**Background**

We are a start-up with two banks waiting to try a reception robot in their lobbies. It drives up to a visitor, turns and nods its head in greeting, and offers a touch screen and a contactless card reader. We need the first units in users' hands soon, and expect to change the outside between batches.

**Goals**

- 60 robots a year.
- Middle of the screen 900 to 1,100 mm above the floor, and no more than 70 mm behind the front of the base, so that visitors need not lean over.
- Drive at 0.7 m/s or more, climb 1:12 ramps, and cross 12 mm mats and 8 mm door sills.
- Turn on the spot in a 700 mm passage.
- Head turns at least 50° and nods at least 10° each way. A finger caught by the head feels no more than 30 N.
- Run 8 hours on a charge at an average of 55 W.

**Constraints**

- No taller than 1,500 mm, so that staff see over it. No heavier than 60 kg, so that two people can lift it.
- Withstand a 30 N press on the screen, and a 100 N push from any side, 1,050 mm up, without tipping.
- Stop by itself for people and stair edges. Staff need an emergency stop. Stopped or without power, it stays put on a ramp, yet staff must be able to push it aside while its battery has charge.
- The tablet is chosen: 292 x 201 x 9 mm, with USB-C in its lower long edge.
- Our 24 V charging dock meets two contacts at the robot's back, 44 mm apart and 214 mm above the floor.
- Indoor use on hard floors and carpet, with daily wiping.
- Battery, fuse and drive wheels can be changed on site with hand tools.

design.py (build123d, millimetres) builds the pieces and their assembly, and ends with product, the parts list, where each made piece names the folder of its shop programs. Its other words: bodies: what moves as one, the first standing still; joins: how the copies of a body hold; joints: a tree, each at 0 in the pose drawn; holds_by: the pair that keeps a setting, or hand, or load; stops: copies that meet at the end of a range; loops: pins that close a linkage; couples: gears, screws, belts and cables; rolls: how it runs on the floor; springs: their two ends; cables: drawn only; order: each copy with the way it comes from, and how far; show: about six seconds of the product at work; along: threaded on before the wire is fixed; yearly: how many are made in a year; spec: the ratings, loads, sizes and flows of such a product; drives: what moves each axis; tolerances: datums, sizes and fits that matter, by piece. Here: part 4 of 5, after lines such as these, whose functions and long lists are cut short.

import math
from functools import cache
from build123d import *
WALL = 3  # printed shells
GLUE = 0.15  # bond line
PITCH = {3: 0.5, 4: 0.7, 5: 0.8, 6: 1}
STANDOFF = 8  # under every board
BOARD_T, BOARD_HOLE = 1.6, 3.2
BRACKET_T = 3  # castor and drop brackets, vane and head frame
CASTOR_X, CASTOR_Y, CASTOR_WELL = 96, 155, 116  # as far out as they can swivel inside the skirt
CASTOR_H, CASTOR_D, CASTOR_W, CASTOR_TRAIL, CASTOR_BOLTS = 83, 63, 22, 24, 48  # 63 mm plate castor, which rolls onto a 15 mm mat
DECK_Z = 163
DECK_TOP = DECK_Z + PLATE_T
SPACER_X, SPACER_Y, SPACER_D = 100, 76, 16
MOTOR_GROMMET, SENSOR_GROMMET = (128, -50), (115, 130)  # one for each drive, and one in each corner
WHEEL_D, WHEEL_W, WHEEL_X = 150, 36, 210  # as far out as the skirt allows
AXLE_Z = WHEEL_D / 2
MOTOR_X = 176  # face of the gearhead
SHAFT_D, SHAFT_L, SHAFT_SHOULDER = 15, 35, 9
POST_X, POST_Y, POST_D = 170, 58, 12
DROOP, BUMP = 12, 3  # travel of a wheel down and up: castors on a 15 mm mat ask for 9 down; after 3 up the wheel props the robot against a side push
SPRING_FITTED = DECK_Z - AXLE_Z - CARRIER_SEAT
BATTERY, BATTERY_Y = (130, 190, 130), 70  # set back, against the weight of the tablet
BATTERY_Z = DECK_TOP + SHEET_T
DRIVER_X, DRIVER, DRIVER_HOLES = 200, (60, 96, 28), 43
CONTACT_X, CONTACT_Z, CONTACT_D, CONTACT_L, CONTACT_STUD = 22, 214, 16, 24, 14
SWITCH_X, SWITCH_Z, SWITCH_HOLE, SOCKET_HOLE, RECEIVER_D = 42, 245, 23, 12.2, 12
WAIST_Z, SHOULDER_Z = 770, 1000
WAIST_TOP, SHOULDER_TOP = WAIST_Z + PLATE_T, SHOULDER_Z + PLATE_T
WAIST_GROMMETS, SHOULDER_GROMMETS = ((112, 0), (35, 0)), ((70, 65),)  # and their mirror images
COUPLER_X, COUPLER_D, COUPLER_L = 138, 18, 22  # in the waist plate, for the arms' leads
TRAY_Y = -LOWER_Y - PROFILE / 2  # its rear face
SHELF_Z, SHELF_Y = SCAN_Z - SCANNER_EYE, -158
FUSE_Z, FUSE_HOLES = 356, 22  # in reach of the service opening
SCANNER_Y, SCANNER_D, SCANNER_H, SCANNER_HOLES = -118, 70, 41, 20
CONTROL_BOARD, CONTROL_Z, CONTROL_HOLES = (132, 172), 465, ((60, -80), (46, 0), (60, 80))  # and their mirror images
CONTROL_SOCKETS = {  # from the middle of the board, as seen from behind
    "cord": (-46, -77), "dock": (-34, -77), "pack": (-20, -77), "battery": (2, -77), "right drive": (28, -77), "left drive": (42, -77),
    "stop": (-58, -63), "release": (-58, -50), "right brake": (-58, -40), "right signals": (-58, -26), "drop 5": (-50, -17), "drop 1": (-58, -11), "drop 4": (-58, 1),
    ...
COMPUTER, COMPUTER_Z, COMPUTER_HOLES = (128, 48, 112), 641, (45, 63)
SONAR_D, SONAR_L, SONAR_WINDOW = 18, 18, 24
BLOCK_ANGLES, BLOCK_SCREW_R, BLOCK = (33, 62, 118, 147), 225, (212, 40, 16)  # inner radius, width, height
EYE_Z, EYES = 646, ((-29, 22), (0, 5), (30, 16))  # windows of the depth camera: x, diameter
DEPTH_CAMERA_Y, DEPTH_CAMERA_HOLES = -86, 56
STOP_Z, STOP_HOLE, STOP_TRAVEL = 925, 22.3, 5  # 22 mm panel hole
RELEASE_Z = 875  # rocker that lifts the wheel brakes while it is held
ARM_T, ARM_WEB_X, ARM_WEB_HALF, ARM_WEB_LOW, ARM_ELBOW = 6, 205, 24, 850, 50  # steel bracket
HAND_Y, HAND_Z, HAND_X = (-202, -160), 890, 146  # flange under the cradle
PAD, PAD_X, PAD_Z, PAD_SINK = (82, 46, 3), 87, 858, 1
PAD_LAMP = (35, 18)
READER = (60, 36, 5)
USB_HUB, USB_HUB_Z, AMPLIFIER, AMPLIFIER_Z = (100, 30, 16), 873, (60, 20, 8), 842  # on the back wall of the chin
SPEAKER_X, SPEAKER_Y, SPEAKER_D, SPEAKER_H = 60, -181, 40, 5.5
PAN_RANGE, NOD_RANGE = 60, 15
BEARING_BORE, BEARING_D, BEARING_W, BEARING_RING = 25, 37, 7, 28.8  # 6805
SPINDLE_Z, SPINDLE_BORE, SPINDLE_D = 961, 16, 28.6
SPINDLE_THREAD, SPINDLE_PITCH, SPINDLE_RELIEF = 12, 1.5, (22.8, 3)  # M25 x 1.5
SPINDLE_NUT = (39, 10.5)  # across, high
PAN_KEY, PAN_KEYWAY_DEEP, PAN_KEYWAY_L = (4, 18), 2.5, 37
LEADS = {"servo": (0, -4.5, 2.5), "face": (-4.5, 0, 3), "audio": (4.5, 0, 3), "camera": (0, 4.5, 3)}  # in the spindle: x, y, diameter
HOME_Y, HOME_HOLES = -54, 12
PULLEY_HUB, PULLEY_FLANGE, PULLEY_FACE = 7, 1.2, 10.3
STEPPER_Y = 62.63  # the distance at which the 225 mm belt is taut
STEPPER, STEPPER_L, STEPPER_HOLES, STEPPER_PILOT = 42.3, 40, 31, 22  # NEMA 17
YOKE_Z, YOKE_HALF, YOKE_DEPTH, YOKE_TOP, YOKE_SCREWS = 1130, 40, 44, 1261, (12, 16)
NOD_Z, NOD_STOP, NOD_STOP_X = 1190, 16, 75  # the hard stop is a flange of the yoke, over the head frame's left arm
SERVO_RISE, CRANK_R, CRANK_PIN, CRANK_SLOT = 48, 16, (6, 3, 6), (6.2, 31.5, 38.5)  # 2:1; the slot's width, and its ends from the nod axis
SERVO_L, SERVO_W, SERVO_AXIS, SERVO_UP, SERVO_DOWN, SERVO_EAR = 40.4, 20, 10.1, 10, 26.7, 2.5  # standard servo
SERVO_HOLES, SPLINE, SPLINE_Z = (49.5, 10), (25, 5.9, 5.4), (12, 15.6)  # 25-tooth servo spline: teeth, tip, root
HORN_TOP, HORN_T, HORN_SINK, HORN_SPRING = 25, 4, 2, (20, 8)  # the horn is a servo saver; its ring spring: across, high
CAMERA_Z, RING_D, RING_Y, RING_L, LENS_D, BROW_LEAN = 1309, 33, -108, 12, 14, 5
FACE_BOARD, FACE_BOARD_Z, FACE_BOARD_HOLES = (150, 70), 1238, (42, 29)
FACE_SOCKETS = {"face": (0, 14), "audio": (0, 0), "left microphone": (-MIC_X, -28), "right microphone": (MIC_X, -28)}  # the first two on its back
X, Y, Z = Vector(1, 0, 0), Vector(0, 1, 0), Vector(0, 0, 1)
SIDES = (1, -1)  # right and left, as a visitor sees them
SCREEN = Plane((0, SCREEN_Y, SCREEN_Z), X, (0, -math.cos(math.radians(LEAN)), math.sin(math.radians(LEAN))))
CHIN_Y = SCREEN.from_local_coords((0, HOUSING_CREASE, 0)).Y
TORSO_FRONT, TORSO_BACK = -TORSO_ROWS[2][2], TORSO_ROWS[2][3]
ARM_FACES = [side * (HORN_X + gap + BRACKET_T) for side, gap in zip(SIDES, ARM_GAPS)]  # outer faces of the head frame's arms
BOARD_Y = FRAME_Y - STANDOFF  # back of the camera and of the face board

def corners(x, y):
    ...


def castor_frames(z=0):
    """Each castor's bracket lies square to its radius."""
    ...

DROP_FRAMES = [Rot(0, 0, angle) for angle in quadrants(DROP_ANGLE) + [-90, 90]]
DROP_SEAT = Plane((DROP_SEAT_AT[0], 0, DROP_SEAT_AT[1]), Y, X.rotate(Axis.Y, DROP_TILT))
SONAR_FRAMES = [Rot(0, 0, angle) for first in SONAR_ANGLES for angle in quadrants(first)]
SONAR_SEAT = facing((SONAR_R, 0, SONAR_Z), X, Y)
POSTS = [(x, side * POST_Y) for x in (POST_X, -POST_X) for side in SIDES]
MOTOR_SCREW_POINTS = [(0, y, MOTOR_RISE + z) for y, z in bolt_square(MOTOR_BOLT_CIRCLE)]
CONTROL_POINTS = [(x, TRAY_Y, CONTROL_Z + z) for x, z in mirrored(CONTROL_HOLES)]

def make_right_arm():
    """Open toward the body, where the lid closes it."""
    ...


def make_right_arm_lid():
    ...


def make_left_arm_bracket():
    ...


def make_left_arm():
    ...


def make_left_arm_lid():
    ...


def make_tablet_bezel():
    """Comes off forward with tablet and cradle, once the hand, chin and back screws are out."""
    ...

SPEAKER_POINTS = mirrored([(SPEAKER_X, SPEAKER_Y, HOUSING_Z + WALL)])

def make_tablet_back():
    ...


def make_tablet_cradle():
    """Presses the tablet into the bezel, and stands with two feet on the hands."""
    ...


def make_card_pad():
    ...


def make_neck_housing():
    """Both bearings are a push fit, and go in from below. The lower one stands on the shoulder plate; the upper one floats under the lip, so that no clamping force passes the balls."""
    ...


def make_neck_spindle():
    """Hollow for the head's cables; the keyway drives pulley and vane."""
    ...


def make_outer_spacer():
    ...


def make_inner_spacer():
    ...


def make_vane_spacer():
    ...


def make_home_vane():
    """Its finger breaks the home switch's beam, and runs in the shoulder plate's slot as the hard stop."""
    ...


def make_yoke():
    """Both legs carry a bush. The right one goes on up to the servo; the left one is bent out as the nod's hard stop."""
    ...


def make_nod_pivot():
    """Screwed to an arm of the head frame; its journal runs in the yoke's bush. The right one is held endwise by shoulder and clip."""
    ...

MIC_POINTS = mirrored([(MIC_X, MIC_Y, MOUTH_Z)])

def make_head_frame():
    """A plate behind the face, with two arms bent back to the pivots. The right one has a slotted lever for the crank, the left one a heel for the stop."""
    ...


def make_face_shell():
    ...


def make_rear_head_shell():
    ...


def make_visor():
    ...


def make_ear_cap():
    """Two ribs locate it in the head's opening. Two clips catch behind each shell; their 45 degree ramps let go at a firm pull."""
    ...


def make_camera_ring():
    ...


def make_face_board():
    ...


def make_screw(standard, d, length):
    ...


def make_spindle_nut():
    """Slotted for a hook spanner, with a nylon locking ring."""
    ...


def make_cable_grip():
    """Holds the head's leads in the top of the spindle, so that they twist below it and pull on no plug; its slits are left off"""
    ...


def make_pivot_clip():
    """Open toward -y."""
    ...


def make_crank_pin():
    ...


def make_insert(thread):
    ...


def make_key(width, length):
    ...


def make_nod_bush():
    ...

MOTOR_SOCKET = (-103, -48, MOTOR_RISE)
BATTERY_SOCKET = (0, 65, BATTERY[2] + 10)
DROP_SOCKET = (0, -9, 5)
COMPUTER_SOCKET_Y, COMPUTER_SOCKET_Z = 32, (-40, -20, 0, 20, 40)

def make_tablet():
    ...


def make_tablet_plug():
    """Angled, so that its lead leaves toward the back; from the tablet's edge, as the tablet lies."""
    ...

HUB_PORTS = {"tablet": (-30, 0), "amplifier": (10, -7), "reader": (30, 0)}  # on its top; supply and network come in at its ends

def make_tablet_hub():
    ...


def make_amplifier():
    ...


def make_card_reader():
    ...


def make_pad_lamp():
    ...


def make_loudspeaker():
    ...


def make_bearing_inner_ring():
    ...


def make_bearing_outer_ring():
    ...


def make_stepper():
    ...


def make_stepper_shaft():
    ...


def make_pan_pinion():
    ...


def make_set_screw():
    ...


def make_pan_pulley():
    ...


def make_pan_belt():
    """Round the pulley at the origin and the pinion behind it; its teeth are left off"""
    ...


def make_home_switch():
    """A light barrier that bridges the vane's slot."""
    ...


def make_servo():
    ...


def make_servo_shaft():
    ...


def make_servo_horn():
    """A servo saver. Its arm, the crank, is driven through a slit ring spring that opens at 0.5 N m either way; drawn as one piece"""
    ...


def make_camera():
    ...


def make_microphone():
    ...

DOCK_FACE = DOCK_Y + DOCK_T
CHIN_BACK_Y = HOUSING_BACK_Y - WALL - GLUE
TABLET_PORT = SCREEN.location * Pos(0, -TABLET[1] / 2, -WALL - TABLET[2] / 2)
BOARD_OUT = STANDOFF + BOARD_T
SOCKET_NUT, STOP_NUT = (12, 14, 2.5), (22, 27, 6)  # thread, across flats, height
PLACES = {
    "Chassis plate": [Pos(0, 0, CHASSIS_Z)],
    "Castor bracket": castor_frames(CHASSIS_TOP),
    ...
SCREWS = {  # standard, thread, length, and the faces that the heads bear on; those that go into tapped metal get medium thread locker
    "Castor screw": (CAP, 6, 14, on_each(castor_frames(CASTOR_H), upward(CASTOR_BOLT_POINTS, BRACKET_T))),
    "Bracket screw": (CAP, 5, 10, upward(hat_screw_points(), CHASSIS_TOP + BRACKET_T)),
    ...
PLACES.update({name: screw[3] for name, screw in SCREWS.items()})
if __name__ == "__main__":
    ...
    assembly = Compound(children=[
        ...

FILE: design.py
        PLACES["Right arm"][0] * make_right_arm(),  # Right arm-1
        PLACES["Right arm lid"][0] * make_right_arm_lid(),  # Right arm lid-1
        PLACES["Left arm bracket"][0] * make_left_arm_bracket(),  # Left arm bracket-1
        PLACES["Left arm"][0] * make_left_arm(),  # Left arm-1
        PLACES["Left arm lid"][0] * make_left_arm_lid(),  # Left arm lid-1
        PLACES["Tablet bezel"][0] * make_tablet_bezel(),  # Tablet bezel-1
        PLACES["Tablet"][0] * make_tablet(),  # Tablet-1
        PLACES["Tablet plug"][0] * make_tablet_plug(),  # Tablet plug-1
        PLACES["Tablet hub"][0] * make_tablet_hub(),  # Tablet hub-1
        PLACES["Amplifier"][0] * make_amplifier(),  # Amplifier-1
        PLACES["Tablet cradle"][0] * make_tablet_cradle(),  # Tablet cradle-1
        PLACES["Tablet back"][0] * make_tablet_back(),  # Tablet back-1
        PLACES["Card pad"][0] * make_card_pad(),  # Card pad-1
        PLACES["Pad lamp"][0] * make_pad_lamp(),  # Pad lamp-1
        PLACES["Card reader"][0] * make_card_reader(),  # Card reader-1
        *[place * piece for piece in [make_loudspeaker()] for place in PLACES["Loudspeaker"]],  # Loudspeaker
        PLACES["Neck housing"][0] * make_neck_housing(),  # Neck housing-1
        *[place * piece for piece in [make_bearing_outer_ring()] for place in PLACES["Bearing outer ring"]],  # Bearing outer ring
        *[place * piece for piece in [make_bearing_inner_ring()] for place in PLACES["Bearing inner ring"]],  # Bearing inner ring
        PLACES["Outer spacer"][0] * make_outer_spacer(),  # Outer spacer-1
        PLACES["Inner spacer"][0] * make_inner_spacer(),  # Inner spacer-1
        PLACES["Neck spindle"][0] * make_neck_spindle(),  # Neck spindle-1
        PLACES["Vane spacer"][0] * make_vane_spacer(),  # Vane spacer-1
        PLACES["Home vane"][0] * make_home_vane(),  # Home vane-1
        PLACES["Pan key"][0] * make_key(*PAN_KEY),  # Pan key-1
        PLACES["Pan pulley"][0] * make_pan_pulley(),  # Pan pulley-1
        PLACES["Spindle nut"][0] * make_spindle_nut(),  # Spindle nut-1
        PLACES["Stepper"][0] * make_stepper(),  # Stepper-1
        PLACES["Stepper shaft"][0] * make_stepper_shaft(),  # Stepper shaft-1
        PLACES["Pan pinion"][0] * make_pan_pinion(),  # Pan pinion-1
        PLACES["Set screw"][0] * make_set_screw(),  # Set screw-1
        PLACES["Pan belt"][0] * make_pan_belt(),  # Pan belt-1
        PLACES["Home switch"][0] * make_home_switch(),  # Home switch-1
        PLACES["Yoke"][0] * make_yoke(),  # Yoke-1
        PLACES["Cable grip"][0] * make_cable_grip(),  # Cable grip-1
        *[place * piece for piece in [make_nod_bush()] for place in PLACES["Nod bush"]],  # Nod bush
        *[place * piece for piece in [make_nod_pivot()] for place in PLACES["Nod pivot"]],  # Nod pivot
        PLACES["Pivot clip"][0] * make_pivot_clip(),  # Pivot clip-1
        PLACES["Servo"][0] * make_servo(),  # Servo-1
        PLACES["Servo shaft"][0] * make_servo_shaft(),  # Servo shaft-1
        PLACES["Servo horn"][0] * make_servo_horn(),  # Servo horn-1
        PLACES["Crank pin"][0] * make_crank_pin(),  # Crank pin-1
        PLACES["Head frame"][0] * make_head_frame(),  # Head frame-1
        PLACES["Camera"][0] * make_camera(),  # Camera-1
        PLACES["Face board"][0] * make_face_board(),  # Face board-1
        PLACES["Face shell"][0] * make_face_shell(),  # Face shell-1
        PLACES["Visor"][0] * make_visor(),  # Visor-1
        PLACES["Camera ring"][0] * make_camera_ring(),  # Camera ring-1
        *[place * piece for piece in [make_microphone()] for place in PLACES["Microphone"]],  # Microphone
        PLACES["Rear head shell"][0] * make_rear_head_shell(),  # Rear head shell-1
        *[place * piece for piece in [make_ear_cap()] for place in PLACES["Ear cap"]],  # Ear cap
        *[place * piece for piece in [make_insert(4)] for place in PLACES["Block insert"]],  # Block insert
        *[place * piece for piece in [make_insert(4)] for place in PLACES["Cover insert"]],  # Cover insert
        *[place * piece for piece in [make_insert(4)] for place in PLACES["Seam insert"]],  # Seam insert
        *[place * piece for piece in [make_insert(4)] for place in PLACES["Hatch insert"]],  # Hatch insert
        *[place * piece for piece in [make_insert(4)] for place in PLACES["Arm insert"]],  # Arm insert
        *[place * piece for piece in [make_insert(3)] for place in PLACES["Depth camera insert"]],  # Depth camera insert
        *[place * piece for piece in [make_insert(3)] for place in PLACES["Bezel insert"]],  # Bezel insert
        *[place * piece for piece in [make_insert(3)] for place in PLACES["Face insert"]],  # Face insert
        *[place * piece for piece in [make_screw(*SCREWS["Castor screw"][:3])] for place in PLACES["Castor screw"]],  # Castor screw
        *[place * piece for piece in [make_screw(*SCREWS["Bracket screw"][:3])] for place in PLACES["Bracket screw"]],  # Bracket screw
        *[place * piece for piece in [make_screw(*SCREWS["Chassis screw"][:3])] for place in PLACES["Chassis screw"]],  # Chassis screw
        *[place * piece for piece in [make_screw(*SCREWS["Deck screw"][:3])] for place in PLACES["Deck screw"]],  # Deck screw
        *[place * piece for piece in [make_screw(*SCREWS["Post screw"][:3])] for place in PLACES["Post screw"]],  # Post screw
        *[place * piece for piece in [make_screw(*SCREWS["Motor screw"][:3])] for place in PLACES["Motor screw"]],  # Motor screw
        *[place * piece for piece in [make_screw(*SCREWS["Shaft screw"][:3])] for place in PLACES["Shaft screw"]],  # Shaft screw
        *[place * piece for piece in [make_screw(*SCREWS["Wheel screw"][:3])] for place in PLACES["Wheel screw"]],  # Wheel screw
        *[place * piece for piece in [make_screw(*SCREWS["Upright screw"][:3])] for place in PLACES["Upright screw"]],  # Upright screw
        *[place * piece for piece in [make_screw(*SCREWS["Strap screw"][:3])] for place in PLACES["Strap screw"]],  # Strap screw
        *[place * piece for piece in [make_screw(*SCREWS["Driver screw"][:3])] for place in PLACES["Driver screw"]],  # Driver screw
        *[place * piece for piece in [make_screw(*SCREWS["Fuse screw"][:3])] for place in PLACES["Fuse screw"]],  # Fuse screw
        *[place * piece for piece in [make_screw(*SCREWS["Dock screw"][:3])] for place in PLACES["Dock screw"]],  # Dock screw
        *[place * piece for piece in [make_screw(*SCREWS["Board screw"][:3])] for place in PLACES["Board screw"]],  # Board screw
        *[place * piece for piece in [make_screw(*SCREWS["Computer screw"][:3])] for place in PLACES["Computer screw"]],  # Computer screw
        *[place * piece for piece in [make_screw(*SCREWS["Scanner screw"][:3])] for place in PLACES["Scanner screw"]],  # Scanner screw
        *[place * piece for piece in [make_screw(*SCREWS["Tray screw"][:3])] for place in PLACES["Tray screw"]],  # Tray screw
        *[place * piece for piece in [make_screw(*SCREWS["Depth camera screw"][:3])] for place in PLACES["Depth camera screw"]],  # Depth camera screw
        *[place * piece for piece in [make_screw(*SCREWS["Hatch screw"][:3])] for place in PLACES["Hatch screw"]],  # Hatch screw
        *[place * piece for piece in [make_screw(*SCREWS["Cover screw"][:3])] for place in PLACES["Cover screw"]],  # Cover screw
        *[place * piece for piece in [make_screw(*SCREWS["Block screw"][:3])] for place in PLACES["Block screw"]],  # Block screw
        *[place * piece for piece in [make_screw(*SCREWS["Skirt screw"][:3])] for place in PLACES["Skirt screw"]],  # Skirt screw
        *[place * piece for piece in [make_screw(*SCREWS["Drop bracket screw"][:3])] for place in PLACES["Drop bracket screw"]],  # Drop bracket screw
        *[place * piece for piece in [make_screw(*SCREWS["Drop sensor screw"][:3])] for place in PLACES["Drop sensor screw"]],  # Drop sensor screw
        *[place * piece for piece in [make_screw(*SCREWS["Sonar bracket screw"][:3])] for place in PLACES["Sonar bracket screw"]],  # Sonar bracket screw
        *[place * piece for piece in [make_screw(*SCREWS["Seam screw"][:3])] for place in PLACES["Seam screw"]],  # Seam screw
        *[place * piece for piece in [make_screw(*SCREWS["Service screw"][:3])] for place in PLACES["Service screw"]],  # Service screw
        *[place * piece for piece in [make_screw(*SCREWS["Torso screw"][:3])] for place in PLACES["Torso screw"]],  # Torso screw
        *[place * piece for piece in [make_screw(*SCREWS["Pillar screw"][:3])] for place in PLACES["Pillar screw"]],  # Pillar screw
        *[place * piece for piece in [make_screw(*SCREWS["Lid screw"][:3])] for place in PLACES["Lid screw"]],  # Lid screw
        *[place * piece for piece in [make_screw(*SCREWS["Shoulder screw"][:3])] for place in PLACES["Shoulder screw"]],  # Shoulder screw
        *[place * piece for piece in [make_screw(*SCREWS["Hand screw"][:3])] for place in PLACES["Hand screw"]],  # Hand screw
        *[place * piece for piece in [make_screw(*SCREWS["Cradle screw"][:3])] for place in PLACES["Cradle screw"]],  # Cradle screw
        *[place * piece for piece in [make_screw(*SCREWS["Back screw"][:3])] for place in PLACES["Back screw"]],  # Back screw
        *[place * piece for piece in [make_screw(*SCREWS["Neck screw"][:3])] for place in PLACES["Neck screw"]],  # Neck screw
        *[place * piece for piece in [make_screw(*SCREWS["Stepper screw"][:3])] for place in PLACES["Stepper screw"]],  # Stepper screw
        *[place * piece for piece in [make_screw(*SCREWS["Home screw"][:3])] for place in PLACES["Home screw"]],  # Home screw
        *[place * piece for piece in [make_screw(*SCREWS["Yoke screw"][:3])] for place in PLACES["Yoke screw"]],  # Yoke screw
        *[place * piece for piece in [make_screw(*SCREWS["Servo screw"][:3])] for place in PLACES["Servo screw"]],  # Servo screw
        PLACES["Horn screw"][0] * make_screw(*SCREWS["Horn screw"][:3]),  # Horn screw-1
        PLACES["Crank screw"][0] * make_screw(*SCREWS["Crank screw"][:3]),  # Crank screw-1
        *[place * piece for piece in [make_screw(*SCREWS["Pivot screw"][:3])] for place in PLACES["Pivot screw"]],  # Pivot screw
        *[place * piece for piece in [make_screw(*SCREWS["Frame screw"][:3])] for place in PLACES["Frame screw"]],  # Frame screw
        *[place * piece for piece in [make_screw(*SCREWS["Head screw"][:3])] for place in PLACES["Head screw"]],  # Head screw
    ])


# ---------------------------------------------------------------- pieces

STEEL, ALUMINIUM, SHEET_ALUMINIUM = ("mild steel S235", "zinc steel"), ("aluminium 6061-T6", "aluminium"), ("aluminium 5052-H32", "aluminium")
WHITE, GREY, BLUE, BLACK = "#f4f4f2 paint", "#a9a9a6 paint", "#1d5fa8 paint", "black paint"
MADE = {
    **dict.fromkeys(["Chassis plate", "Castor bracket", "Deck", "Drop bracket", "Sonar bracket", "Battery tray", "Battery strap", "Shoulder plate",
                     "Right arm bracket", "Left arm bracket", "Home vane"], STEEL),
    **dict.fromkeys(["Deck spacer", "Wheel carrier", "Collar pillar", "Neck housing", "Neck spindle", "Outer spacer", "Inner spacer", "Vane spacer"], ALUMINIUM),
    **dict.fromkeys(["Electronics tray", "Waist plate", "Tablet cradle", "Yoke", "Head frame"], SHEET_ALUMINIUM),
    **dict.fromkeys(["Lower upright", "Upper upright"], ("aluminium 6063-T6", "aluminium")),
    **dict.fromkeys(["Control board", "Face board"], ("FR4", "green")),
    **dict.fromkeys(["Front cover", "Rear cover"], ("ABS", WHITE)),
    **dict.fromkeys(["Front torso", "Rear torso"], ("ABS", BLUE)),
    **dict.fromkeys(["Hatch", "Service cover", "Collar", "Right arm", "Right arm lid", "Left arm", "Left arm lid", "Tablet bezel", "Tablet back", "Face shell", "Rear head shell", "Ear cap"], ("PA12", WHITE)),
    **dict.fromkeys(["Cover block", "Right base strip", "Left base strip", "Seam strip"], ("PA12", "white plastic")),
    **dict.fromkeys(["Wheel hub", "Nod pivot"], ("steel C45", "blackened steel")),
    "Guide post": ("steel C45", "steel"),
    "Suspension spring": ("spring steel", "steel"),
    "Droop buffer": ("rubber", "black rubber"),
    "Bump stop": ("TPU", "black plastic"),
    "Foam pad": ("foam", "black foam"),
    "Dock contact": ("brass C360", "brass"),
    "Dock panel": ("PA12", BLACK),
    "Scuff guard": ("PA12", "black plastic"),
    **dict.fromkeys(["Scanner sill", "Card pad"], ("PA12", GREY)),
    "Skirt": ("ABS", GREY),
    "Visor": ("acrylic", "#0b0b0d plastic"),
    "Camera ring": ("ABS", "black plastic"),
}


def thread(d, start, end, male=False, pitch=None):
    return {"male": male, "d": d, "pitch": pitch or PITCH[d], "from": list(start), "to": list(end)}


def unit(name, material, finish, grams, *threads):
    return {"bought": name, "material": material, "finish": finish, "grams": grams, **({"threads": list(threads)} if threads else {})}


CASTOR = "swivel castor, top plate 60 x 60, 63 x 22 polyurethane, 60 kg"
GEARMOTOR = "brushless gear motor 80 mm, 24 V 60 W 3.8 A, 3000 rpm, 30:1, with encoder and spring-applied brake 0.1 N m 24 V 0.2 A, keyed shaft 15"
WHEEL = "drive wheel 150 x 36, rubber on aluminium, bore 30, 4 holes on 48"
STEPPER_MOTOR = "stepper motor NEMA 17 with side socket, 40 long, D shaft 5, 1.5 A, 0.42 N m"
SERVO = "digital servo, standard size, 6 V, 180 deg, 2 N m, 25-tooth spline"
STOP_BUTTON = "emergency stop button for a 22 mm hole, with hexagon nut, 40 mm head, 2 NC contacts 10 A"
ROCKER = "snap-in rocker switch for a 23 mm hole, 24 V 20 A"
MOMENTARY_ROCKER = "snap-in rocker switch for a 23 mm hole, momentary, 24 V 10 A"
DC_SOCKET = "charger socket for a 5.5 x 2.5 plug, M12 x 1 with nut, 30 V 5 A"
DEPTH_UNIT = "depth camera module, structured light, USB, 5 V 2 W"
BOUGHT = {
    "Castor plate": unit(CASTOR, "steel", "zinc steel", 86),
    "Castor fork": unit(CASTOR, "steel", "zinc steel", 108),
    "Castor wheel": unit(CASTOR, "polyurethane", "grey", 62),
    "Guide bush": unit("flanged composite bush 12 x 14 x 12, flange 20", "steel, bronze and PTFE", "bronze", 4.9),
    "Gearmotor": unit(GEARMOTOR, "aluminium and steel", "black paint", 2650, *[thread(5, (x, y, z), (x - 12, y, z)) for x, y, z in MOTOR_SCREW_POINTS]),
    "Gearmotor shaft": unit(GEARMOTOR, "steel", "steel", 110, thread(5, (SHAFT_L, 0, 0), (SHAFT_L - 14, 0, 0))),
    "Wheel key": unit("parallel key DIN6885 A 5 x 5 x 20, steel C45", "steel", "steel", 3.7),
    "Wheel washer": unit("penny washer M5 x 20", "steel", "zinc steel", 3.4),
    "Post washer": unit("thick washer DIN7349 M5, 15 x 2, zinc steel", "steel", "zinc steel", 2.4),
    "Wheel rim": unit(WHEEL, "aluminium", "aluminium", 300),
    "Tyre": unit(WHEEL, "rubber", "black rubber", 210),
    "Grommet": {**unit("push-in rubber grommet for a 20 mm hole, 20 x 15, 4 mm panel", "rubber", "black rubber", 2), "flexible": True},
    "Cable grip": unit("slit rubber insert for four cables, 16.5 across, 10 long", "rubber", "black rubber", 2),
    "Slot nut": unit("T-slot nut for profile 20, slot 6, M4, with sprung ball, steel", "steel", "zinc steel", 2.9, thread(4, (0, 0, 1.3), (0, 0, -3.4))),
    "Battery": unit("lithium iron phosphate battery pack 24 V 20 Ah, with protection board and thermistor", "cells in a case", "#23408e plastic", 5000),
    "Wheel driver": unit("brushless motor driver 24 V 10 A, with encoder and enable inputs, current output and set limits for driving and braking current", "aluminium", "black anodised aluminium", 190),
    "Fuse holder": unit("blade fuse holder with fuse 15 A 32 V", "pa6", "black plastic", 22),
    "Main switch": unit(ROCKER, "pa6", "black plastic", 5),
    "Main switch rocker": unit(ROCKER, "pa6", "red plastic", 1),
    "Release switch": unit(MOMENTARY_ROCKER, "pa6", "black plastic", 5),
    "Release switch rocker": unit(MOMENTARY_ROCKER, "pa6", "black plastic", 1),

    "Arm coupler": unit("snap-in bulkhead coupler for an 18 mm hole, keyed, 4 poles, 5 A", "pa6", "black plastic", 9),
    "Charger socket": unit(DC_SOCKET, "brass", "nickel", 7, thread(12, (0, 0, 0), (0, 0, -14), True, 1)),
    "Charger socket nut": unit(DC_SOCKET, "brass", "nickel", 1.2, thread(12, (0, 0, 0), (0, 0, SOCKET_NUT[2]), pitch=1)),
    "Dock receiver": unit("snap-in infrared receiver 5 V, for a 12 mm hole", "pa6", "black plastic", 3),
    "Standoff": unit("brass board spacer M3, 8 high, with a 6 mm stud", "brass", "brass", 1.8, thread(3, (0, 0, 0), (0, 0, -6), True), thread(3, (0, 0, STANDOFF), (0, 0, STANDOFF - 6))),
    "Computer": unit("fanless computer 24 V 15 W, wide-range input, with Wi-Fi and inertial unit", "aluminium", "black anodised aluminium", 800),
    "Laser scanner": unit("laser scanner 360 deg, 25 m, USB, 5 V 2.5 W", "plastic", "black plastic", 190, *[thread(3, (x, y, 0), (x, y, 7)) for x, y in corners(SCANNER_HOLES, SCANNER_HOLES)]),
    "Depth camera": unit(DEPTH_UNIT, "aluminium and glass", "#1c1c1e plastic", 60),
    "Depth projector": unit(DEPTH_UNIT, "glass", "#8c8c90 plastic", 12),
    "Drop sensor": unit("infrared distance sensor 5 V, 100 to 800 mm, analogue, with 3-pin socket 8 x 4", "plastic", "black plastic", 3.6),
    "Ultrasonic sensor": unit("snap-in ultrasonic sensor 5 V, 1.5 m, beam 75 deg wide, with 4-pin socket 7 x 5, for an 18 mm hole", "pa6", "#a9a9a6 plastic", 9),
    "Stop button": unit(STOP_BUTTON, "pa6", "yellow plastic", 14, thread(22, (0, 0, -13), (0, 0, -0.5), True, 1.5)),
    "Stop button head": unit(STOP_BUTTON, "pa6", "red plastic", 14),
    "Stop button nut": unit(STOP_BUTTON, "pa6", "grey plastic", 4, thread(22, (0, 0, 0), (0, 0, STOP_NUT[2]), pitch=1.5)),
    "Stop button contacts": unit(STOP_BUTTON, "pa6", "grey plastic", 28),
    "Tablet": unit("tablet computer 12 inch, 292 x 201 x 9, touch screen, 12 V 20 W", "glass and magnesium", "#0b0b0d plastic", 800),
    "Tablet plug": unit("angled USB-C plug, moulded on its lead, 3 A", "pvc and steel", "black plastic", 3),
    "Tablet hub": unit("USB-C hub with Ethernet, two USB sockets and 12 V 3 A input, which charges the tablet", "aluminium", "black anodised aluminium", 60),
    "Amplifier": unit("USB audio amplifier module 5 V, 2 x 1 W into 8 ohm", "plastic", "black plastic", 10),
    "Pad lamp": unit("indicator LED 5 mm, 5 V, with leads", "plastic", "#d8d8d8 plastic", 0.3),
    "Card reader": unit("contactless card reader module 13.56 MHz, USB, 5 V", "plastic", "black plastic", 14),
    "Loudspeaker": unit("flat loudspeaker, 40 across, 8 ohm 1 W", "steel and plastic", "black", 11),
    "Pan key": unit("parallel key DIN6885 A 4 x 4 x 18, steel C45", "steel", "steel", 2.2),
    "Pan pulley": unit("timing pulley HTD 3M, 48 teeth, 9 mm belt, bore 25 with keyway", "aluminium", "aluminium", 46),
    "Spindle nut": unit("self-locking slotted bearing nut M25x1.5, 39 across, 10.5 high", "steel", "zinc steel", 48, thread(BEARING_BORE, (0, 0, 0), (0, 0, SPINDLE_NUT[1]), pitch=SPINDLE_PITCH)),
    "Stepper": unit(STEPPER_MOTOR, "steel and aluminium", "black paint", 276, *[thread(3, (x, y, 0), (x, y, -4.5)) for x, y in corners(STEPPER_HOLES / 2, STEPPER_HOLES / 2)]),
    "Stepper shaft": unit(STEPPER_MOTOR, "steel", "steel", 6),
    "Pan pinion": unit("timing pulley HTD 3M, 16 teeth, 9 mm belt, bore 5", "aluminium", "aluminium", 6.6, thread(3, (2.5, 0, PULLEY_HUB / 2), (6, 0, PULLEY_HUB / 2))),
    "Pan belt": {**unit("timing belt round-tooth 3 mm, 9 wide, endless, 225 long, 75 teeth", "rubber", "black rubber", 4.4), "flexible": True},
    "Home switch": unit("slotted light barrier 5 V, gap 8", "plastic", "black plastic", 4),
    "Servo": unit(SERVO, "pa6, glass-filled", "black plastic", 58),
    "Servo shaft": unit(SERVO, "steel", "steel", 2, thread(3, (0, 0, SPLINE_Z[1]), (0, 0, SPLINE_Z[1] - 8))),
    "Servo horn": unit("servo saver for a 25-tooth spline, gives at 0.5 N m, with aluminium arm", "aluminium and steel", "aluminium", 12, thread(3, (-CRANK_R, 0, HORN_TOP), (-CRANK_R, 0, HORN_TOP - HORN_T))),
    "Crank pin": unit("sintered bronze bush 3 x 6 x 6", "sintered bronze", "bronze", 0.84),
    "Nod bush": unit("flanged composite bush 8 x 10 x 5.5, flange 15", "steel, bronze and PTFE", "bronze", 1.9),
    "Camera": unit("camera board 38 x 38, 2 megapixel, M12 lens, USB, 5 V 1 W", "FR4 and glass", "#0b0b0d plastic", 28),
    "Microphone": unit("electret microphone, 6 across and 5 high, with lead", "aluminium", "black", 0.3),
    **{name: {"bought": standard} for name, standard in {
        "Castor nut": "ISO7040 M6", "Contact nut": "ISO7040 M5", "Set screw": "ISO4026 M3x4", "Bearing outer ring": "BEARING 6805", "Bearing inner ring": "BEARING 6805",
        "Tray pin": "ISO2338 4x20", "Pivot clip": "DIN6799 6",
        "Block insert": "INSERT M4x6", "Cover insert": "INSERT M4x6", "Seam insert": "INSERT M4x6", "Hatch insert": "INSERT M4x6", "Arm insert": "INSERT M4x6",
        "Depth camera insert": "INSERT M3x5", "Bezel insert": "INSERT M3x5", "Face insert": "INSERT M3x5"}.items()},
    **{name: {"bought": f"{standard} M{d}x{length}"} for name, (standard, d, length, _) in SCREWS.items()},
}
PIECES = {**{name: {"folder": name.lower().replace(" ", "_"), "material": material, "finish": finish} for name, (material, finish) in MADE.items()}, **BOUGHT}
PIECES["Neck spindle"]["threads"] = [thread(BEARING_BORE, (0, 0, 0), (0, 0, SPINDLE_THREAD), True, SPINDLE_PITCH)]


def all_of(*names):
    return [f"{name}-{k + 1}" for name in names for k in range(len(PLACES[name]))]


def some(name, *numbers):
    return [f"{name}-{k}" for k in numbers]


def share(index, parts, *names):
    """The copies that belong to one of several like groups."""
    return [copy for name in names for count in [len(PLACES[name]) // parts] for copy in all_of(name)[index * count:(index + 1) * count]]


def joined(copies, others, how):
    """Deals the copies out evenly to the others."""
    return [[copy, others[k * len(others) // len(copies)], how] for k, copy in enumerate(copies)]


def listed(vector):
    return [round(v, 4) for v in Vector(vector)]


# ---------------------------------------------------------------- order of assembly

def put(copies, way=Z, travel=60):
    return {"put": [copies] if isinstance(copies, str) else copies, "from": listed(way), "travel": travel}


def first(*copies):
    return {"put": list(copies)}


def driven(copies, travel=25, sense=1):
    """Steps that bring each copy in along its own axis; those that point one way go in together."""
    steps = {}
    for copy in copies:
        name, number = copy.rsplit("-", 1)
        way = PLACES[name][int(number) - 1].z_axis.direction * sense
        steps.setdefault(tuple(listed(way)), put([], way, travel))["put"].append(copy)
    return list(steps.values())


def group(name, *steps):
    return {"group": name, "steps": list(steps)}


def castor_steps(k):
    outward = castor_frames()[k].y_axis.direction * -40
    nuts = [{"put": share(2 * k + n, 8, "Castor nut"), "path": [listed(Z * -10), listed(outward * side)]} for n, side in enumerate(SIDES)]
    return [group(f"castor {k + 1}", first(*share(k, 4, "Castor bracket")), put(share(k, 4, "Castor plate", "Castor fork", "Castor wheel"), -Z),
                  *driven(share(k, 4, "Castor screw")), *nuts), put(f"@castor {k + 1}", Z, 80)]


def drive_steps(k):
    out = X * SIDES[k]
    return [group(f"drive {k + 1}", first(*share(k, 2, "Wheel carrier")), *driven(share(k, 2, "Guide bush")), put(share(k, 2, "Gearmotor", "Gearmotor shaft"), -out),
                  *driven(share(k, 2, "Motor screw")), put(share(k, 2, "Wheel key")), put(share(k, 2, "Wheel hub"), out), put(share(k, 2, "Wheel washer"), out),
                  *driven(share(k, 2, "Shaft screw")), put(share(k, 2, "Wheel rim", "Tyre"), out), *driven(share(k, 2, "Wheel screw"))), put(f"@drive {k + 1}", Z, 170)]


def post_steps(end):
    return driven(share(end, 2, "Post washer")) + driven(share(end, 2, "Post screw"))


def drop_steps(k):
    bracket, sensor, screws = (share(k, len(DROP_FRAMES), name) for name in ("Drop bracket", "Drop sensor", "Drop sensor screw"))
    return [group(f"drop sensor {k + 1}", first(*bracket), *driven(sensor), *driven(screws)), put(f"@drop sensor {k + 1}", -Z)]


STRIP_INSERTS = {"Right base strip-1": (1, 3), "Left base strip-1": (2, 4), **{f"Seam strip-{n}": (n + 4,) for n in range(1, 5)}}
COVER_STRIPS, TORSO_STRIPS = list(STRIP_INSERTS)[:4], list(STRIP_INSERTS)[4:]


def strip_steps(strips):
    """Right and left in turn, from within their shell."""
    return [step for side, strip in zip(2 * SIDES, strips) for name in [strip.lower().replace("-", " ")]
            for step in (group(name, first(strip), *driven(some("Seam insert", *STRIP_INSERTS[strip]))), put(f"@{name}", X * -side, 30))]


def block_steps(n, way, *more_inserts):
    return [group(f"block {n}", first(f"Cover block-{n}"), *driven([f"Block insert-{n}", *more_inserts])), put(f"@block {n}", way)]


def arm_steps(k, hand):
    out = X * SIDES[k]
    return [group(f"{hand} arm", first(f"{hand} arm-1"), *driven(share(k, 2, "Arm insert")),
                  put(f"{hand} arm bracket-1", -out), put(f"{hand} arm lid-1", -out, 170), *driven(share(k, 2, "Lid screw"))),
            put(f"@{hand} arm", out, 160), *driven(share(k, 2, "Shoulder screw"))]


BEHIND, ON_TRAY, BLOCKS = -SCREEN.z_dir, len(CONTROL_POINTS), range(1, len(BLOCK_ANGLES) + 1)
ORDER = [
    first("Chassis plate-1"),
    *[step for k in range(4) for step in castor_steps(k)], *driven(all_of("Bracket screw")),
    put(all_of("Guide post", "Deck spacer")), *driven(all_of("Chassis screw")), *post_steps(0), put(all_of("Droop buffer"), Z, 140),
    *drive_steps(0), *drive_steps(1), put(all_of("Suspension spring"), Z, 70), put(all_of("Bump stop"), Z, 70),
    group("deck", first("Deck-1"), put(all_of("Grommet")[:6]), put(all_of("Lower upright")), *driven(share(0, 4, "Upright screw")),
          *[step for k in range(len(DROP_FRAMES)) for step in drop_steps(k)], *driven(all_of("Drop bracket screw")),
          put(all_of("Sonar bracket"), -Z), *driven(all_of("Sonar bracket screw")), *driven(all_of("Ultrasonic sensor")),
          *[step for n in BLOCKS for step in block_steps(n + len(BLOCKS), Z, f"Cover insert-{n}")], *driven(share(1, 2, "Block screw"))),
    put("@deck", Z, 80), *driven(all_of("Deck screw")), *post_steps(1),
    put("Battery tray-1", Z, 620), put("Battery-1", Z, 620),
    group("strap", first("Battery strap-1"), put("Foam pad-1", -Z, 140)), put("@strap", Z, 620), *driven(all_of("Strap screw")),
    put(all_of("Wheel driver")), *driven(all_of("Driver screw")),
    group("dock", first("Dock panel-1"), put(all_of("Dock contact", "Charger socket", "Dock receiver"), Y), put(all_of("Main switch", "Main switch rocker"), Y),
          *driven(all_of("Contact nut", "Charger socket nut"))),
    put("@dock"), *driven(all_of("Dock screw")),
    put(some("Slot nut", 1, 2, 7, 8), Z, 450), put(some("Slot nut", 3, 4, 9, 10), Z, 280), put(some("Slot nut", 5, 6), Z, 100), *driven(all_of("Tray pin")),
    group("tray", first("Electronics tray-1"), *driven(all_of("Standoff")[:ON_TRAY]), put("Control board-1", Y), *driven(all_of("Board screw")[:ON_TRAY]),
          put(all_of("Computer", "Fuse holder"), Y), *driven(all_of("Computer screw", "Fuse screw")), put("Laser scanner-1"), *driven(all_of("Scanner screw"))),
    put("@tray", -Y, 80), *driven(all_of("Tray screw")),
    group("waist", first("Waist plate-1"), put(all_of("Grommet")[6:10]), put(all_of("Arm coupler")), put(all_of("Upper upright")), *driven(share(2, 4, "Upright screw"))),
    put("@waist"), *driven(share(1, 4, "Upright screw")),
    group("neck bearings", first("Neck housing-1"), put(share(0, 2, "Bearing outer ring", "Bearing inner ring"), -Z), put(all_of("Outer spacer", "Inner spacer"), -Z),
          put(share(1, 2, "Bearing outer ring", "Bearing inner ring"), -Z)),
    group("shoulders", first("Shoulder plate-1"), put(all_of("Grommet")[10:]), put("@neck bearings"), *driven(all_of("Neck screw")), put("Neck spindle-1", Z, 100),
          put("Vane spacer-1", -Z), put("Home vane-1", -Z), put("Pan key-1", Y, 10), put("Pan pulley-1", -Z), put("Spindle nut-1", -Z),
          put(all_of("Stepper", "Stepper shaft")), *driven(all_of("Stepper screw")), put("Pan pinion-1", -Z), *driven(all_of("Set screw"), 10),
          {"put": ["Pan belt-1"], "in_place": "wound"},  # the endless belt is slipped on with the motor slid forward
          put("Home switch-1"), *driven(all_of("Home screw")), put(all_of("Collar pillar")), *driven(share(0, 2, "Pillar screw"))),
    put("@shoulders"), *driven(share(3, 4, "Upright screw")),
    group("front cover", first("Front cover-1"), *[step for n in BLOCKS for step in block_steps(n, Y)], *strip_steps(COVER_STRIPS)),
    put("@front cover", -Y, 270), *driven(some("Cover screw", 1) + share(0, 2, "Block screw")),
    group("hatch", first("Hatch-1"), *driven(all_of("Hatch insert", "Depth camera insert")), put("Scanner sill-1", -Y),
          put(all_of("Depth camera", "Depth projector"), Y), *driven(all_of("Depth camera screw"))),
    put("@hatch", -Y, 200), *driven(all_of("Hatch screw")),
    put("Rear cover-1", Y, 270), *driven(all_of("Cover screw")[1:] + all_of("Seam screw")[:6]),
    group("skirt", first("Skirt-1"), put(all_of("Scuff guard"), -Z)),
    put("@skirt", -Z, 130), *driven(all_of("Skirt screw")),
    put("Service cover-1", Y), *driven(all_of("Service screw")),
    group("chest", first("Front torso-1"), *strip_steps(TORSO_STRIPS)),
    put("@chest", -Y, 140), *driven(share(0, 2, "Torso screw")),
    group("housing back", first("Tablet back-1"), put(all_of("Loudspeaker"), Z, 10), put(all_of("Tablet hub", "Amplifier"), -Y, 90)),
    *arm_steps(1, "Left"), put("@housing back", X, 60), *arm_steps(0, "Right"),  # each arm's lead is laid in before its lid, and plugged in at both ends now
    group("cradle", first("Tablet cradle-1"), put(some("Foam pad", 2, 3), -BEHIND)),
    group("screen", first("Tablet-1"), put("Tablet plug-1", -SCREEN.y_dir, 15)),
    group("tablet", first("Tablet bezel-1"), *driven(all_of("Bezel insert")), put("Card pad-1", -Y), put("Pad lamp-1", -Y), put("Card reader-1", Y),
          put("@screen", BEHIND), put("@cradle", BEHIND), *driven(all_of("Cradle screw"))),
    put("@tablet", -Y, 100), *driven(all_of("Hand screw"), 75), *driven(all_of("Back screw")),
    group("back", first("Rear torso-1"), put(all_of("Stop button", "Stop button head"), Y), put("Stop button nut-1", -Y), put("Stop button contacts-1", -Y),
          put(all_of("Release switch", "Release switch rocker"), Y)),
    put("@back", Y, 130), *driven(share(1, 2, "Torso screw") + all_of("Seam screw")[6:]),
    put("Collar-1", Z, 110), *driven(share(1, 2, "Pillar screw")),
    group("yoke", first("Yoke-1"), *driven(all_of("Nod bush")), put(all_of("Servo", "Servo shaft"), X), *driven(all_of("Servo screw")),
          put("Servo horn-1", X), *driven(all_of("Horn screw"))),
    put("@yoke"), *driven(all_of("Yoke screw")), put("Cable grip-1", Z, 12),
    group("head frame", first("Head frame-1"), *driven(all_of("Standoff")[ON_TRAY:]), put(all_of("Camera", "Face board"), -Y), *driven(all_of("Board screw")[ON_TRAY:])),
    group("face", first("Face shell-1"), *driven(all_of("Face insert")), put(all_of("Visor", "Camera ring"), -Y, 100), put(all_of("Microphone"), Y),
          put("@head frame", Y, 120), *driven(all_of("Frame screw"))),
    put("@face", -Y, 100), *[{"put": [f"Nod pivot-{k}"], "path": [listed(X * side * 40), listed(Y * 60)]} for k, side in enumerate(SIDES, 1)], *driven(all_of("Pivot screw")),
    put("Pivot clip-1", Y, 40), *driven(all_of("Crank pin")), *driven(all_of("Crank screw")),
    put("Rear head shell-1", Y, 120), *driven(all_of("Head screw")), put("Ear cap-1", X, 30), put("Ear cap-2", -X, 30),
]


# ---------------------------------------------------------------- harness

BEND = 3.5  # radius in diameters


def cable(d, colour, *route):
    """A route is a row of corners, rounded off; a body's name in it says who carries the corners that follow."""
    body, bodies, points = "frame", [], []
    for item in route:
        if isinstance(item, str):
            body = item
        else:
            bodies.append(body)
            points.append(Vector(item))
    ways = [(b - a).normalized() for a, b in zip(points, points[1:])]
    stations = [(bodies[0], points[0], ways[0])]
    for body, corner, before, after in zip(bodies[1:], points[1:], ways, ways[1:]):
        back = BEND * d * math.tan(math.radians(before.get_angle(after)) / 2)
        stations += [(body, corner - before * back, before), (body, corner + after * back, after)] if back > 0.1 else [(body, corner, after)]
    stations.append((bodies[-1], points[-1], ways[-1]))
    return {"d": d, "finish": f"{colour} rubber", "through": [[body, listed(point), listed(way)] for body, point, way in stations]}


def from_board(socket, y, x=None):
    """Out of a socket of the control board, back to y, and across to x."""
    across, z = -CONTROL_SOCKETS[socket][0], CONTROL_Z + CONTROL_SOCKETS[socket][1]
    return [(across, TRAY_Y + BOARD_OUT, z), (across, y, z)] + ([] if x is None else [(x, y, z)])


def from_computer(side, socket, x):
    y, z = TRAY_Y + COMPUTER_SOCKET_Y, COMPUTER_Z + COMPUTER_SOCKET_Z[socket]
    return [(side * (COMPUTER[0] / 2 - 4), y, z), (side * x, y, z)]


def sensor_cable(socket, lane, shift, route):
    """From the board down through the grommet in the sensor's corner of the deck; lane and shift keep neighbours apart."""
    side, end = (math.copysign(1, v) for v in (-CONTROL_SOCKETS[socket][0], route[-1].Y))
    x, y = side * (SENSOR_GROMMET[0] + shift[0]), end * (SENSOR_GROMMET[1] + shift[1])
    return cable(2.5, "grey", *from_board(socket, end * 38, side * lane), (side * lane, end * 38, 260), (x, y, 205), (x, y, route[0].Z), *route)


def drop_cable(k):
    socket = DROP_FRAMES[k] * DROP_SEAT.location * Pos(DROP_SOCKET)
    lane, shift = (98, (3, 3)) if k < 4 else (94, (-3, -3))
    return sensor_cable(f"drop {k + 1}", lane, shift, [(socket * Pos(0, -out)).position for out in (18, 0)])


def sonar_cable(k):
    lane, shift = (102, (-3, 3)) if k < 4 else (106, (3, -3))
    return sensor_cable(f"sonar {k + 1}", lane, shift, [(SONAR_FRAMES[k] * SONAR_SEAT * Pos(0, 0, -SONAR_L - out)).position for out in (12, -4)])


def drive_cables(side, hand):
    """Laid out for the right drive; the left one is turned half round. The motor's leads hang in a loop that takes the suspension's travel."""
    def turned(*points):
        return [(side * x, side * y, z) for x, y, z in points]

    x, z, (hole_x, hole_y) = DRIVER_X - DRIVER[0] / 2 + 4, DECK_TOP + 19, MOTOR_GROMMET
    socket_x, socket_y, socket_z = Vector(MOTOR_SOCKET) + (MOTOR_X - 5, 0, AXLE_Z)

    def to_motor(across, up):
        return [*turned((hole_x + across, hole_y, DECK_Z - 4)), f"{hand} carrier",
                *turned((hole_x + across, socket_y, socket_z - 18 + up), (socket_x + 22, socket_y, socket_z + up), (socket_x, socket_y, socket_z + up))]

    return [cable(5, "black", *from_board(f"{hand} drive", side * 28, side * 122), *turned((122, 28, z), (x, 28, z))),
            cable(4, "grey", *from_board(f"{hand} signals", 0, side * 130), *turned((130, 0, z), (x, 0, z))),
            cable(6, "black", *turned((x, -28, z), (x - 14, -28, z), (hole_x + 2, hole_y, z)), *to_motor(2, -2)),
            cable(2.5, "blue", *from_board(f"{hand} brake", side * -32, side * (hole_x - 4)), *turned((hole_x - 4, -32, 300), (hole_x - 4, hole_y, 215)), *to_motor(-4, 4))]


def arm_cables(side, colour, start):
    """One lead up to the coupler in the waist plate, and one from there through the arm to the tablet's hub."""
    x, y, z = side * COUPLER_X, -8, SHOULDER_Z - 8
    arm, hand, hub_y = side * (ARM_WEB_X - 6), sum(HAND_Y) / 2, CHIN_BACK_Y - USB_HUB[2] / 2
    return [cable(4, colour, *start, (x, 0, 725), (x, 0, WAIST_TOP - COUPLER_L + 4)),
            cable(4, colour, (x, 0, WAIST_TOP - 3), (x, 0, 900), (x, y, z), (arm, y, z), (arm, y, HAND_Z), (arm, -90, HAND_Z), (arm, -140, USB_HUB_Z), (arm, hand, USB_HUB_Z),
                  (side * 115, hand, USB_HUB_Z), (side * 80, hub_y, USB_HUB_Z), (side * (USB_HUB[0] / 2 - 4), hub_y, USB_HUB_Z))]


def neck_cable(lead, colour, start, hole_x, body, rise, end):
    """Up through the waist plate and the spindle, and on to rise above the nod axis; the length under the spindle takes the twist."""
    x, y, d = LEADS[lead]
    return cable(d, colour, *start, (hole_x + x, y, 740), (hole_x + x, y, 800), (x, y, 850), "neck", (x, y, SPINDLE_Z), (x, y, YOKE_Z + 5), body, (x, y, NOD_Z + rise), *end)


def face_socket(name, y):
    x, z = FACE_SOCKETS[name]
    return (x, y, FACE_BOARD_Z + z)


def from_hub(port, y):
    x, up = HUB_PORTS[port]
    return [(x, CHIN_BACK_Y - USB_HUB[2] + 4, USB_HUB_Z + up), (x, y, USB_HUB_Z + up)]


def to_back(socket, way, lane, y, end):
    """A wire from the board through the right waist grommet to a terminal inside the rear torso; way spreads those of one plug."""
    x, (end_x, _, end_z) = WAIST_GROMMETS[0][0] + lane, end
    return [*[Vector(p) + Z * way * 1.25 for p in from_board(socket, 16 + 2 * y, x)], (x, y, 720), (x, y, 800), (end_x, 45, end_z), end]


BATTERY_PLUG = Vector(0, BATTERY_Y, BATTERY_Z - 4) + BATTERY_SOCKET
FUSE_TOP, AMPLIFIER_Y = TRAY_Y + 24, CHIN_BACK_Y - AMPLIFIER[2] / 2
SWITCH_TAGS, SOCKET_TAGS, STUD_END = DOCK_FACE - 25, DOCK_FACE - 18.5, DOCK_FACE - CONTACT_STUD
STEPPER_PLUG_Z, READER_BACK = SHOULDER_TOP + STEPPER_L - 6.5, CHIN_Y + WALL + GLUE + READER[2]
LAMP_X, LAMP_Z, STOP_TERMINALS = PAD_X + PAD_LAMP[0], PAD_Z + PAD_LAMP[1], TORSO_BACK - 45.5
CABLES = [  # each run is drawn by itself; the harness is bundled, tied to the uprights and ends in plugs and ring lugs
    cable(3.5, "red", BATTERY_PLUG - X * 6, (-6, BATTERY_PLUG.Y, 330), (-6, 30, 330), (-8, -15, FUSE_Z - 7), (-8, FUSE_TOP, FUSE_Z - 7)),
    cable(3.5, "red", (8, FUSE_TOP, FUSE_Z + 7), (8, -22, FUSE_Z + 7), (-54, 40, 330), (-54, 176, 315), (-SWITCH_X, 182, SWITCH_Z - 3.5), (-SWITCH_X, SWITCH_TAGS, SWITCH_Z - 3.5)),
    cable(3.5, "red", *from_board("battery", 70), (-SWITCH_X, 70, 340), (-SWITCH_X, 184, 325), (-SWITCH_X, 192, SWITCH_Z + 3.5), (-SWITCH_X, SWITCH_TAGS, SWITCH_Z + 3.5)),
    cable(3.5, "black", *[Vector(p) + X * 5 for p in from_board("battery", 40)], (6, BATTERY_PLUG.Y, 345), BATTERY_PLUG + X * 6),
    cable(2.5, "green", BATTERY_PLUG + X * 9, (9, BATTERY_PLUG.Y, 320), (SPACER_X - 3.7, SPACER_Y, 320), (SPACER_X - 3.7, SPACER_Y, DECK_TOP + 6)),  # ties the frame to minus
    cable(3, "red", *from_board("pack", -12), (13, -12, FUSE_Z + 7), (13, FUSE_TOP, FUSE_Z + 7)),  # the charge goes in between fuse and main switch
    *[cable(3, colour, *[Vector(p) + Z * side * 2.5 for p in from_board("dock", 76 + side * 2)], (side * CONTACT_X, 76 + side * 2, 345), (side * CONTACT_X, 180, 325),
            (side * CONTACT_X, 190, CONTACT_Z), (side * CONTACT_X, STUD_END, CONTACT_Z)) for side, colour in ((1, "red"), (-1, "black"))],
    *[cable(3, colour, *[Vector(p) + Z * side * 2.5 for p in from_board("cord", 76 + side * 2)], (SWITCH_X, 76 + side * 2, 345 + side * 2), (SWITCH_X, 182 + side * 2, 325 + side * 2),
            (SWITCH_X, 194 + side * 2, SWITCH_Z + side * 3), (SWITCH_X, SOCKET_TAGS, SWITCH_Z + side * 3)) for side, colour in ((1, "red"), (-1, "black"))],
    cable(2.5, "grey", *from_board("beacon", 84), (54, 84, 350), (0, 180, 330), (0, 195, SWITCH_Z), (0, DOCK_FACE - 10, SWITCH_Z)),
    *drive_cables(1, "right"), *drive_cables(-1, "left"),
    *[drop_cable(k) for k in range(len(DROP_FRAMES))], *[sonar_cable(k) for k in range(len(SONAR_FRAMES))],
    cable(3.5, "grey", *from_board("link", -28, 96), *from_computer(1, 0, 96)[::-1]),
    cable(4, "black", *from_board("computer", -15, 104), *from_computer(1, 1, 104)[::-1]),
    cable(3.5, "black", (39, SCANNER_Y, SHELF_Z + 9), (114, SCANNER_Y, SHELF_Z + 9), (114, -20, SHELF_Z + 9), (114, -20, 620), *from_computer(1, 2, 114)[::-1]),
    cable(3.5, "black", (-48, DEPTH_CAMERA_Y + 1, EYE_Z + 10), (-104, DEPTH_CAMERA_Y + 7, EYE_Z + 10), *from_computer(-1, 2, 104)[::-1]),
    *arm_cables(1, "black", [*from_board("tablet", 5), (24, 5, 580), (COUPLER_X, 0, 690)]), *arm_cables(-1, "grey", from_computer(-1, 1, COUPLER_X) + [(-COUPLER_X, 0, 690)]),
    cable(4, "black", *from_hub("tablet", -192), (-30, -192, 844), (-105, -192, 844), (-105, -192, 882), *[(TABLET_PORT * Pos(0, -3.25, -back)).position for back in (32, 16)]),  # with a loop for service
    cable(2.5, "black", *from_hub("reader", -192), (115, -192, USB_HUB_Z), (115, -192, 848), (80, -195, 848), (80, READER_BACK, 848)),
    cable(2.5, "black", *from_hub("amplifier", -182), *[(HUB_PORTS["amplifier"][0], y, AMPLIFIER_Z) for y in (-182, CHIN_BACK_Y - AMPLIFIER[2] + 2)]),
    *[cable(1.5, colour, (math.copysign(AMPLIFIER[0] / 2 - 3, x), AMPLIFIER_Y, level), (x + across, AMPLIFIER_Y, level), (x + across, y, level), (x + across, y, z + SPEAKER_H))
      for x, y, z in SPEAKER_POINTS for across, level, colour in ((4, AMPLIFIER_Z + 2, "red"), (-4, AMPLIFIER_Z - 2, "black"))],
    cable(1.5, "black", (PAD_X + 20, READER_BACK, PAD_Z), (PAD_X + 20, -203, PAD_Z), (LAMP_X, -203, LAMP_Z), (LAMP_X, CHIN_Y + PAD_SINK - GLUE, LAMP_Z)),
    *[cable(2, "yellow", *to_back("stop", 2 * a + b, 1.5 * a, 1.5 + 1.5 * b, (5 * a, STOP_TERMINALS, STOP_Z + 14 * b))) for a, b in corners(1, 1)],  # pins 1 and 2 to one contact, 3 and 4 to the other
    *[cable(2, "blue", *to_back("release", side, 1.5 * side, -3, (0, TORSO_BACK - 25, RELEASE_Z + 3.5 * side))) for side in SIDES],
    cable(3.5, "black", *from_board("stepper", -14), (-112, -14, 600), (-112, 4, 740), (-112, 4, 810), (70, 40, 945), (70, 65, 975), (70, 65, STEPPER_PLUG_Z), (STEPPER / 2 + 6, STEPPER_Y, STEPPER_PLUG_Z)),
    cable(2.5, "grey", *from_board("home", -8), (-108, -8, 590), (-108, -3, 740), (-108, -3, 810), (-70, 65, 975), (-70, 65, 1022), (-90, 30, 1022), (-90, -72, 1018), (0, -72, 1012), (0, HOME_Y - 5, 1012)),
    neck_cable("servo", "orange", [*from_board("servo", 5), (-6, 5, 600)], 35, "neck", SERVO_RISE - 20, [(YOKE_HALF - SERVO_DOWN, LEADS["servo"][1], NOD_Z + SERVO_RISE - 20)]),
    neck_cable("face", "black", [*from_board("face", 5), (-28, 5, 600)], -32, "head", 30, [face_socket("face", 0), face_socket("face", BOARD_Y)]),
    neck_cable("audio", "grey", [*from_computer(1, 3, 85), (85, 0, 700)], 32, "head", 20, [face_socket("audio", -5), face_socket("audio", BOARD_Y)]),
    neck_cable("camera", "black", [*from_computer(-1, 3, 85), (-85, 0, 700)], -36, "head", 30, [(0, 4.5, CAMERA_Z), (0, BOARD_Y + 5, CAMERA_Z)]),
    *[cable(1.5, "grey", "head", face_socket(name, BOARD_Y - BOARD_T), face_socket(name, -80), (x, -80, z), (x, y + 5, z))
      for name, (x, y, z) in zip(("right microphone", "left microphone"), MIC_POINTS)],
]


# ---------------------------------------------------------------- product

HANDS = ("right", "left")
CASTOR_CENTRES = corners(CASTOR_X, CASTOR_Y)

product = {
    "name": "Reception robot with tablet",
    "yearly": 60,
    "pieces": PIECES,
    "bodies": {
        "frame": ["Chassis plate-1"],  # with it the rockers of the main and release switches, which have no joints here
        **{f"{hand} carrier": share(k, 2, "Wheel carrier", "Guide bush", "Gearmotor", "Motor screw") for k, hand in enumerate(HANDS)},
        **{f"{hand} wheel": share(k, 2, "Gearmotor shaft", "Wheel key", "Wheel hub", "Wheel washer", "Shaft screw", "Wheel rim", "Tyre", "Wheel screw") for k, hand in enumerate(HANDS)},
        **{f"castor {part} {k}": [f"Castor {part}-{k}"] for part in ("fork", "wheel") for k in range(1, 5)},
        "neck": all_of("Neck spindle", "Bearing inner ring", "Inner spacer", "Vane spacer", "Home vane", "Pan key", "Pan pulley", "Spindle nut", "Yoke", "Yoke screw", "Cable grip",
                       "Nod bush", "Servo", "Servo screw"),
        "nod crank": all_of("Servo shaft", "Servo horn", "Horn screw", "Crank pin", "Crank screw"),
        "pan rotor": all_of("Stepper shaft", "Pan pinion", "Set screw"),
        "head": all_of("Head frame", "Nod pivot", "Pivot screw", "Pivot clip", "Camera", "Face board", "Face shell", "Face insert", "Frame screw", "Visor", "Camera ring", "Microphone",
                       "Rear head shell", "Head screw", "Ear cap") + all_of("Standoff")[ON_TRAY:] + all_of("Board screw")[ON_TRAY:],
        "stop head": ["Stop button head-1"],
    },
    "joins": [
        *joined(all_of("Guide bush"), all_of("Wheel carrier"), "press"),  # wrapped bushes, oversize as sold and drawn as fitted
        *joined(all_of("Nod bush"), ["Yoke-1"], "press"),
        *joined(all_of("Tray pin"), some("Lower upright", 1, 2), "press"),
        *joined(all_of("Droop buffer"), all_of("Guide post"), "press"),
        *joined(all_of("Bump stop"), all_of("Guide post"), "press"),
        *joined(all_of("Wheel key"), all_of("Gearmotor shaft"), "press"),
        ["Cable grip-1", "Neck spindle-1", "press"],
        ["Foam pad-1", "Battery strap-1", "glue"],
        *joined(some("Foam pad", 2, 3), ["Tablet cradle-1"], "glue"),
        ["Main switch-1", "Dock panel-1", "snap"],
        ["Release switch-1", "Rear torso-1", "snap"],
        *joined(all_of("Arm coupler"), ["Waist plate-1"], "snap"),
        ["Stop button contacts-1", "Stop button-1", "snap"],
        ["Dock receiver-1", "Dock panel-1", "snap"],
        *joined(all_of("Ultrasonic sensor"), all_of("Sonar bracket"), "snap"),
        *joined(share(0, 2, "Cover block"), ["Front cover-1"], "glue"),
        *joined(COVER_STRIPS, ["Front cover-1"], "glue"),
        *joined(TORSO_STRIPS, ["Front torso-1"], "glue"),
        *joined(all_of("Scuff guard"), ["Skirt-1"], "glue"),
        # The knurled inserts are melted in, not pressed cold
        *joined(all_of("Block insert"), all_of("Cover block"), "press"),
        *joined(all_of("Cover insert"), share(1, 2, "Cover block"), "press"),
        *[[insert, strip, "press"] for strip, numbers in STRIP_INSERTS.items() for insert in some("Seam insert", *numbers)],
        *joined(all_of("Hatch insert", "Depth camera insert"), ["Hatch-1"], "press"),
        *joined(all_of("Arm insert"), all_of("Right arm", "Left arm"), "press"),
        *joined(all_of("Bezel insert"), ["Tablet bezel-1"], "press"),
        *joined(all_of("Face insert"), ["Face shell-1"], "press"),
        ["Scanner sill-1", "Hatch-1", "glue"],
        *joined(all_of("Card pad", "Card reader"), ["Tablet bezel-1"], "glue"),
        ["Pad lamp-1", "Card pad-1", "glue"],
        *joined(all_of("Loudspeaker", "Tablet hub", "Amplifier"), ["Tablet back-1"], "glue"),
        ["Tablet plug-1", "Tablet-1", "press"],
        *joined(all_of("Visor", "Camera ring", "Microphone"), ["Face shell-1"], "glue"),
        *[[ear, shell, "snap"] for ear in all_of("Ear cap") for shell in all_of("Face shell", "Rear head shell")],
    ],

    "joints": [
        *[{"name": f"{hand} suspension", "type": "slide", "on": "frame", "moves": f"{hand} carrier", "at": [side * POST_X, 0, AXLE_Z], "axis": [0, 0, 1], "range": [-DROOP, BUMP]}
          for side, hand in zip(SIDES, HANDS)],
        *[{"name": f"{hand} wheel", "type": "hinge", "on": f"{hand} carrier", "moves": f"{hand} wheel", "at": [side * WHEEL_X, 0, AXLE_Z], "axis": [1, 0, 0]} for side, hand in zip(SIDES, HANDS)],
        *[{"name": f"castor swivel {k}", "type": "hinge", "on": "frame", "moves": f"castor fork {k}", "at": [x, y, CASTOR_H], "axis": [0, 0, 1]} for k, (x, y) in enumerate(CASTOR_CENTRES, 1)],
        *[{"name": f"castor roll {k}", "type": "hinge", "on": f"castor fork {k}", "moves": f"castor wheel {k}", "at": [x, y + CASTOR_TRAIL, CASTOR_D / 2], "axis": [1, 0, 0]}
          for k, (x, y) in enumerate(CASTOR_CENTRES, 1)],
        {"name": "pan", "type": "hinge", "on": "frame", "moves": "neck", "at": [0, 0, SHOULDER_TOP], "axis": [0, 0, 1], "range": [-PAN_RANGE, PAN_RANGE]},
        {"name": "pan rotor", "type": "hinge", "on": "frame", "moves": "pan rotor", "at": [0, STEPPER_Y, SHOULDER_TOP], "axis": [0, 0, 1]},
        {"name": "nod", "type": "hinge", "on": "neck", "moves": "head", "at": [0, 0, NOD_Z], "axis": [1, 0, 0], "range": [-NOD_RANGE, NOD_RANGE]},
        {"name": "nod crank", "type": "hinge", "on": "neck", "moves": "nod crank", "at": [0, 0, NOD_Z + SERVO_RISE], "axis": [1, 0, 0]},
        # The head latches inside the bought button; the twist that lets it go has no joint here
        {"name": "stop", "type": "slide", "on": "frame", "moves": "stop head", "at": [0, TORSO_BACK, STOP_Z], "axis": [0, -1, 0], "range": [0, STOP_TRAVEL], "holds_by": ["Stop button head-1", "Stop button-1"]},
    ],
    "stops": [stop for k, hand in enumerate(HANDS) for stop in (
        {"joint": f"{hand} suspension", "at": -DROOP, "between": [f"Guide bush-{4 * k + 3}", f"Droop buffer-{3 * k + 1}"]},
        {"joint": f"{hand} suspension", "at": BUMP, "between": [f"Guide bush-{4 * k + 1}", f"Bump stop-{3 * k + 1}"]})]
    + [{"joint": "nod", "at": side * NOD_STOP, "between": ["Head frame-1", "Yoke-1"]} for side in SIDES],
    "loops": [{"type": "slot", "between": ["head", "nod crank"], "at": [ARM_FACES[0] - BRACKET_T / 2, 0, NOD_Z + SERVO_RISE - CRANK_R], "axis": [1, 0, 0], "along": [0, 0, 1]}],
    "couples": [{"follows": "pan rotor", "drive": "pan", "between": ["Pan pinion-1", "Pan pulley-1"], "belt": "Pan belt-1"}],
    "springs": [{"copy": f"Suspension spring-{k + 1}", "from": [f"{HANDS[k // 2]} carrier", [x, y, DECK_Z - SPRING_FITTED]], "to": ["frame", [x, y, DECK_Z]]} for k, (x, y) in enumerate(POSTS)],
    "rolls": {"along": [0, -1, 0], "wheels": [[f"{hand} wheel", f"Tyre-{k}"] for k, hand in enumerate(HANDS, 1)] + [[f"castor roll {k}", f"Castor wheel-{k}"] for k in range(1, 5)]},
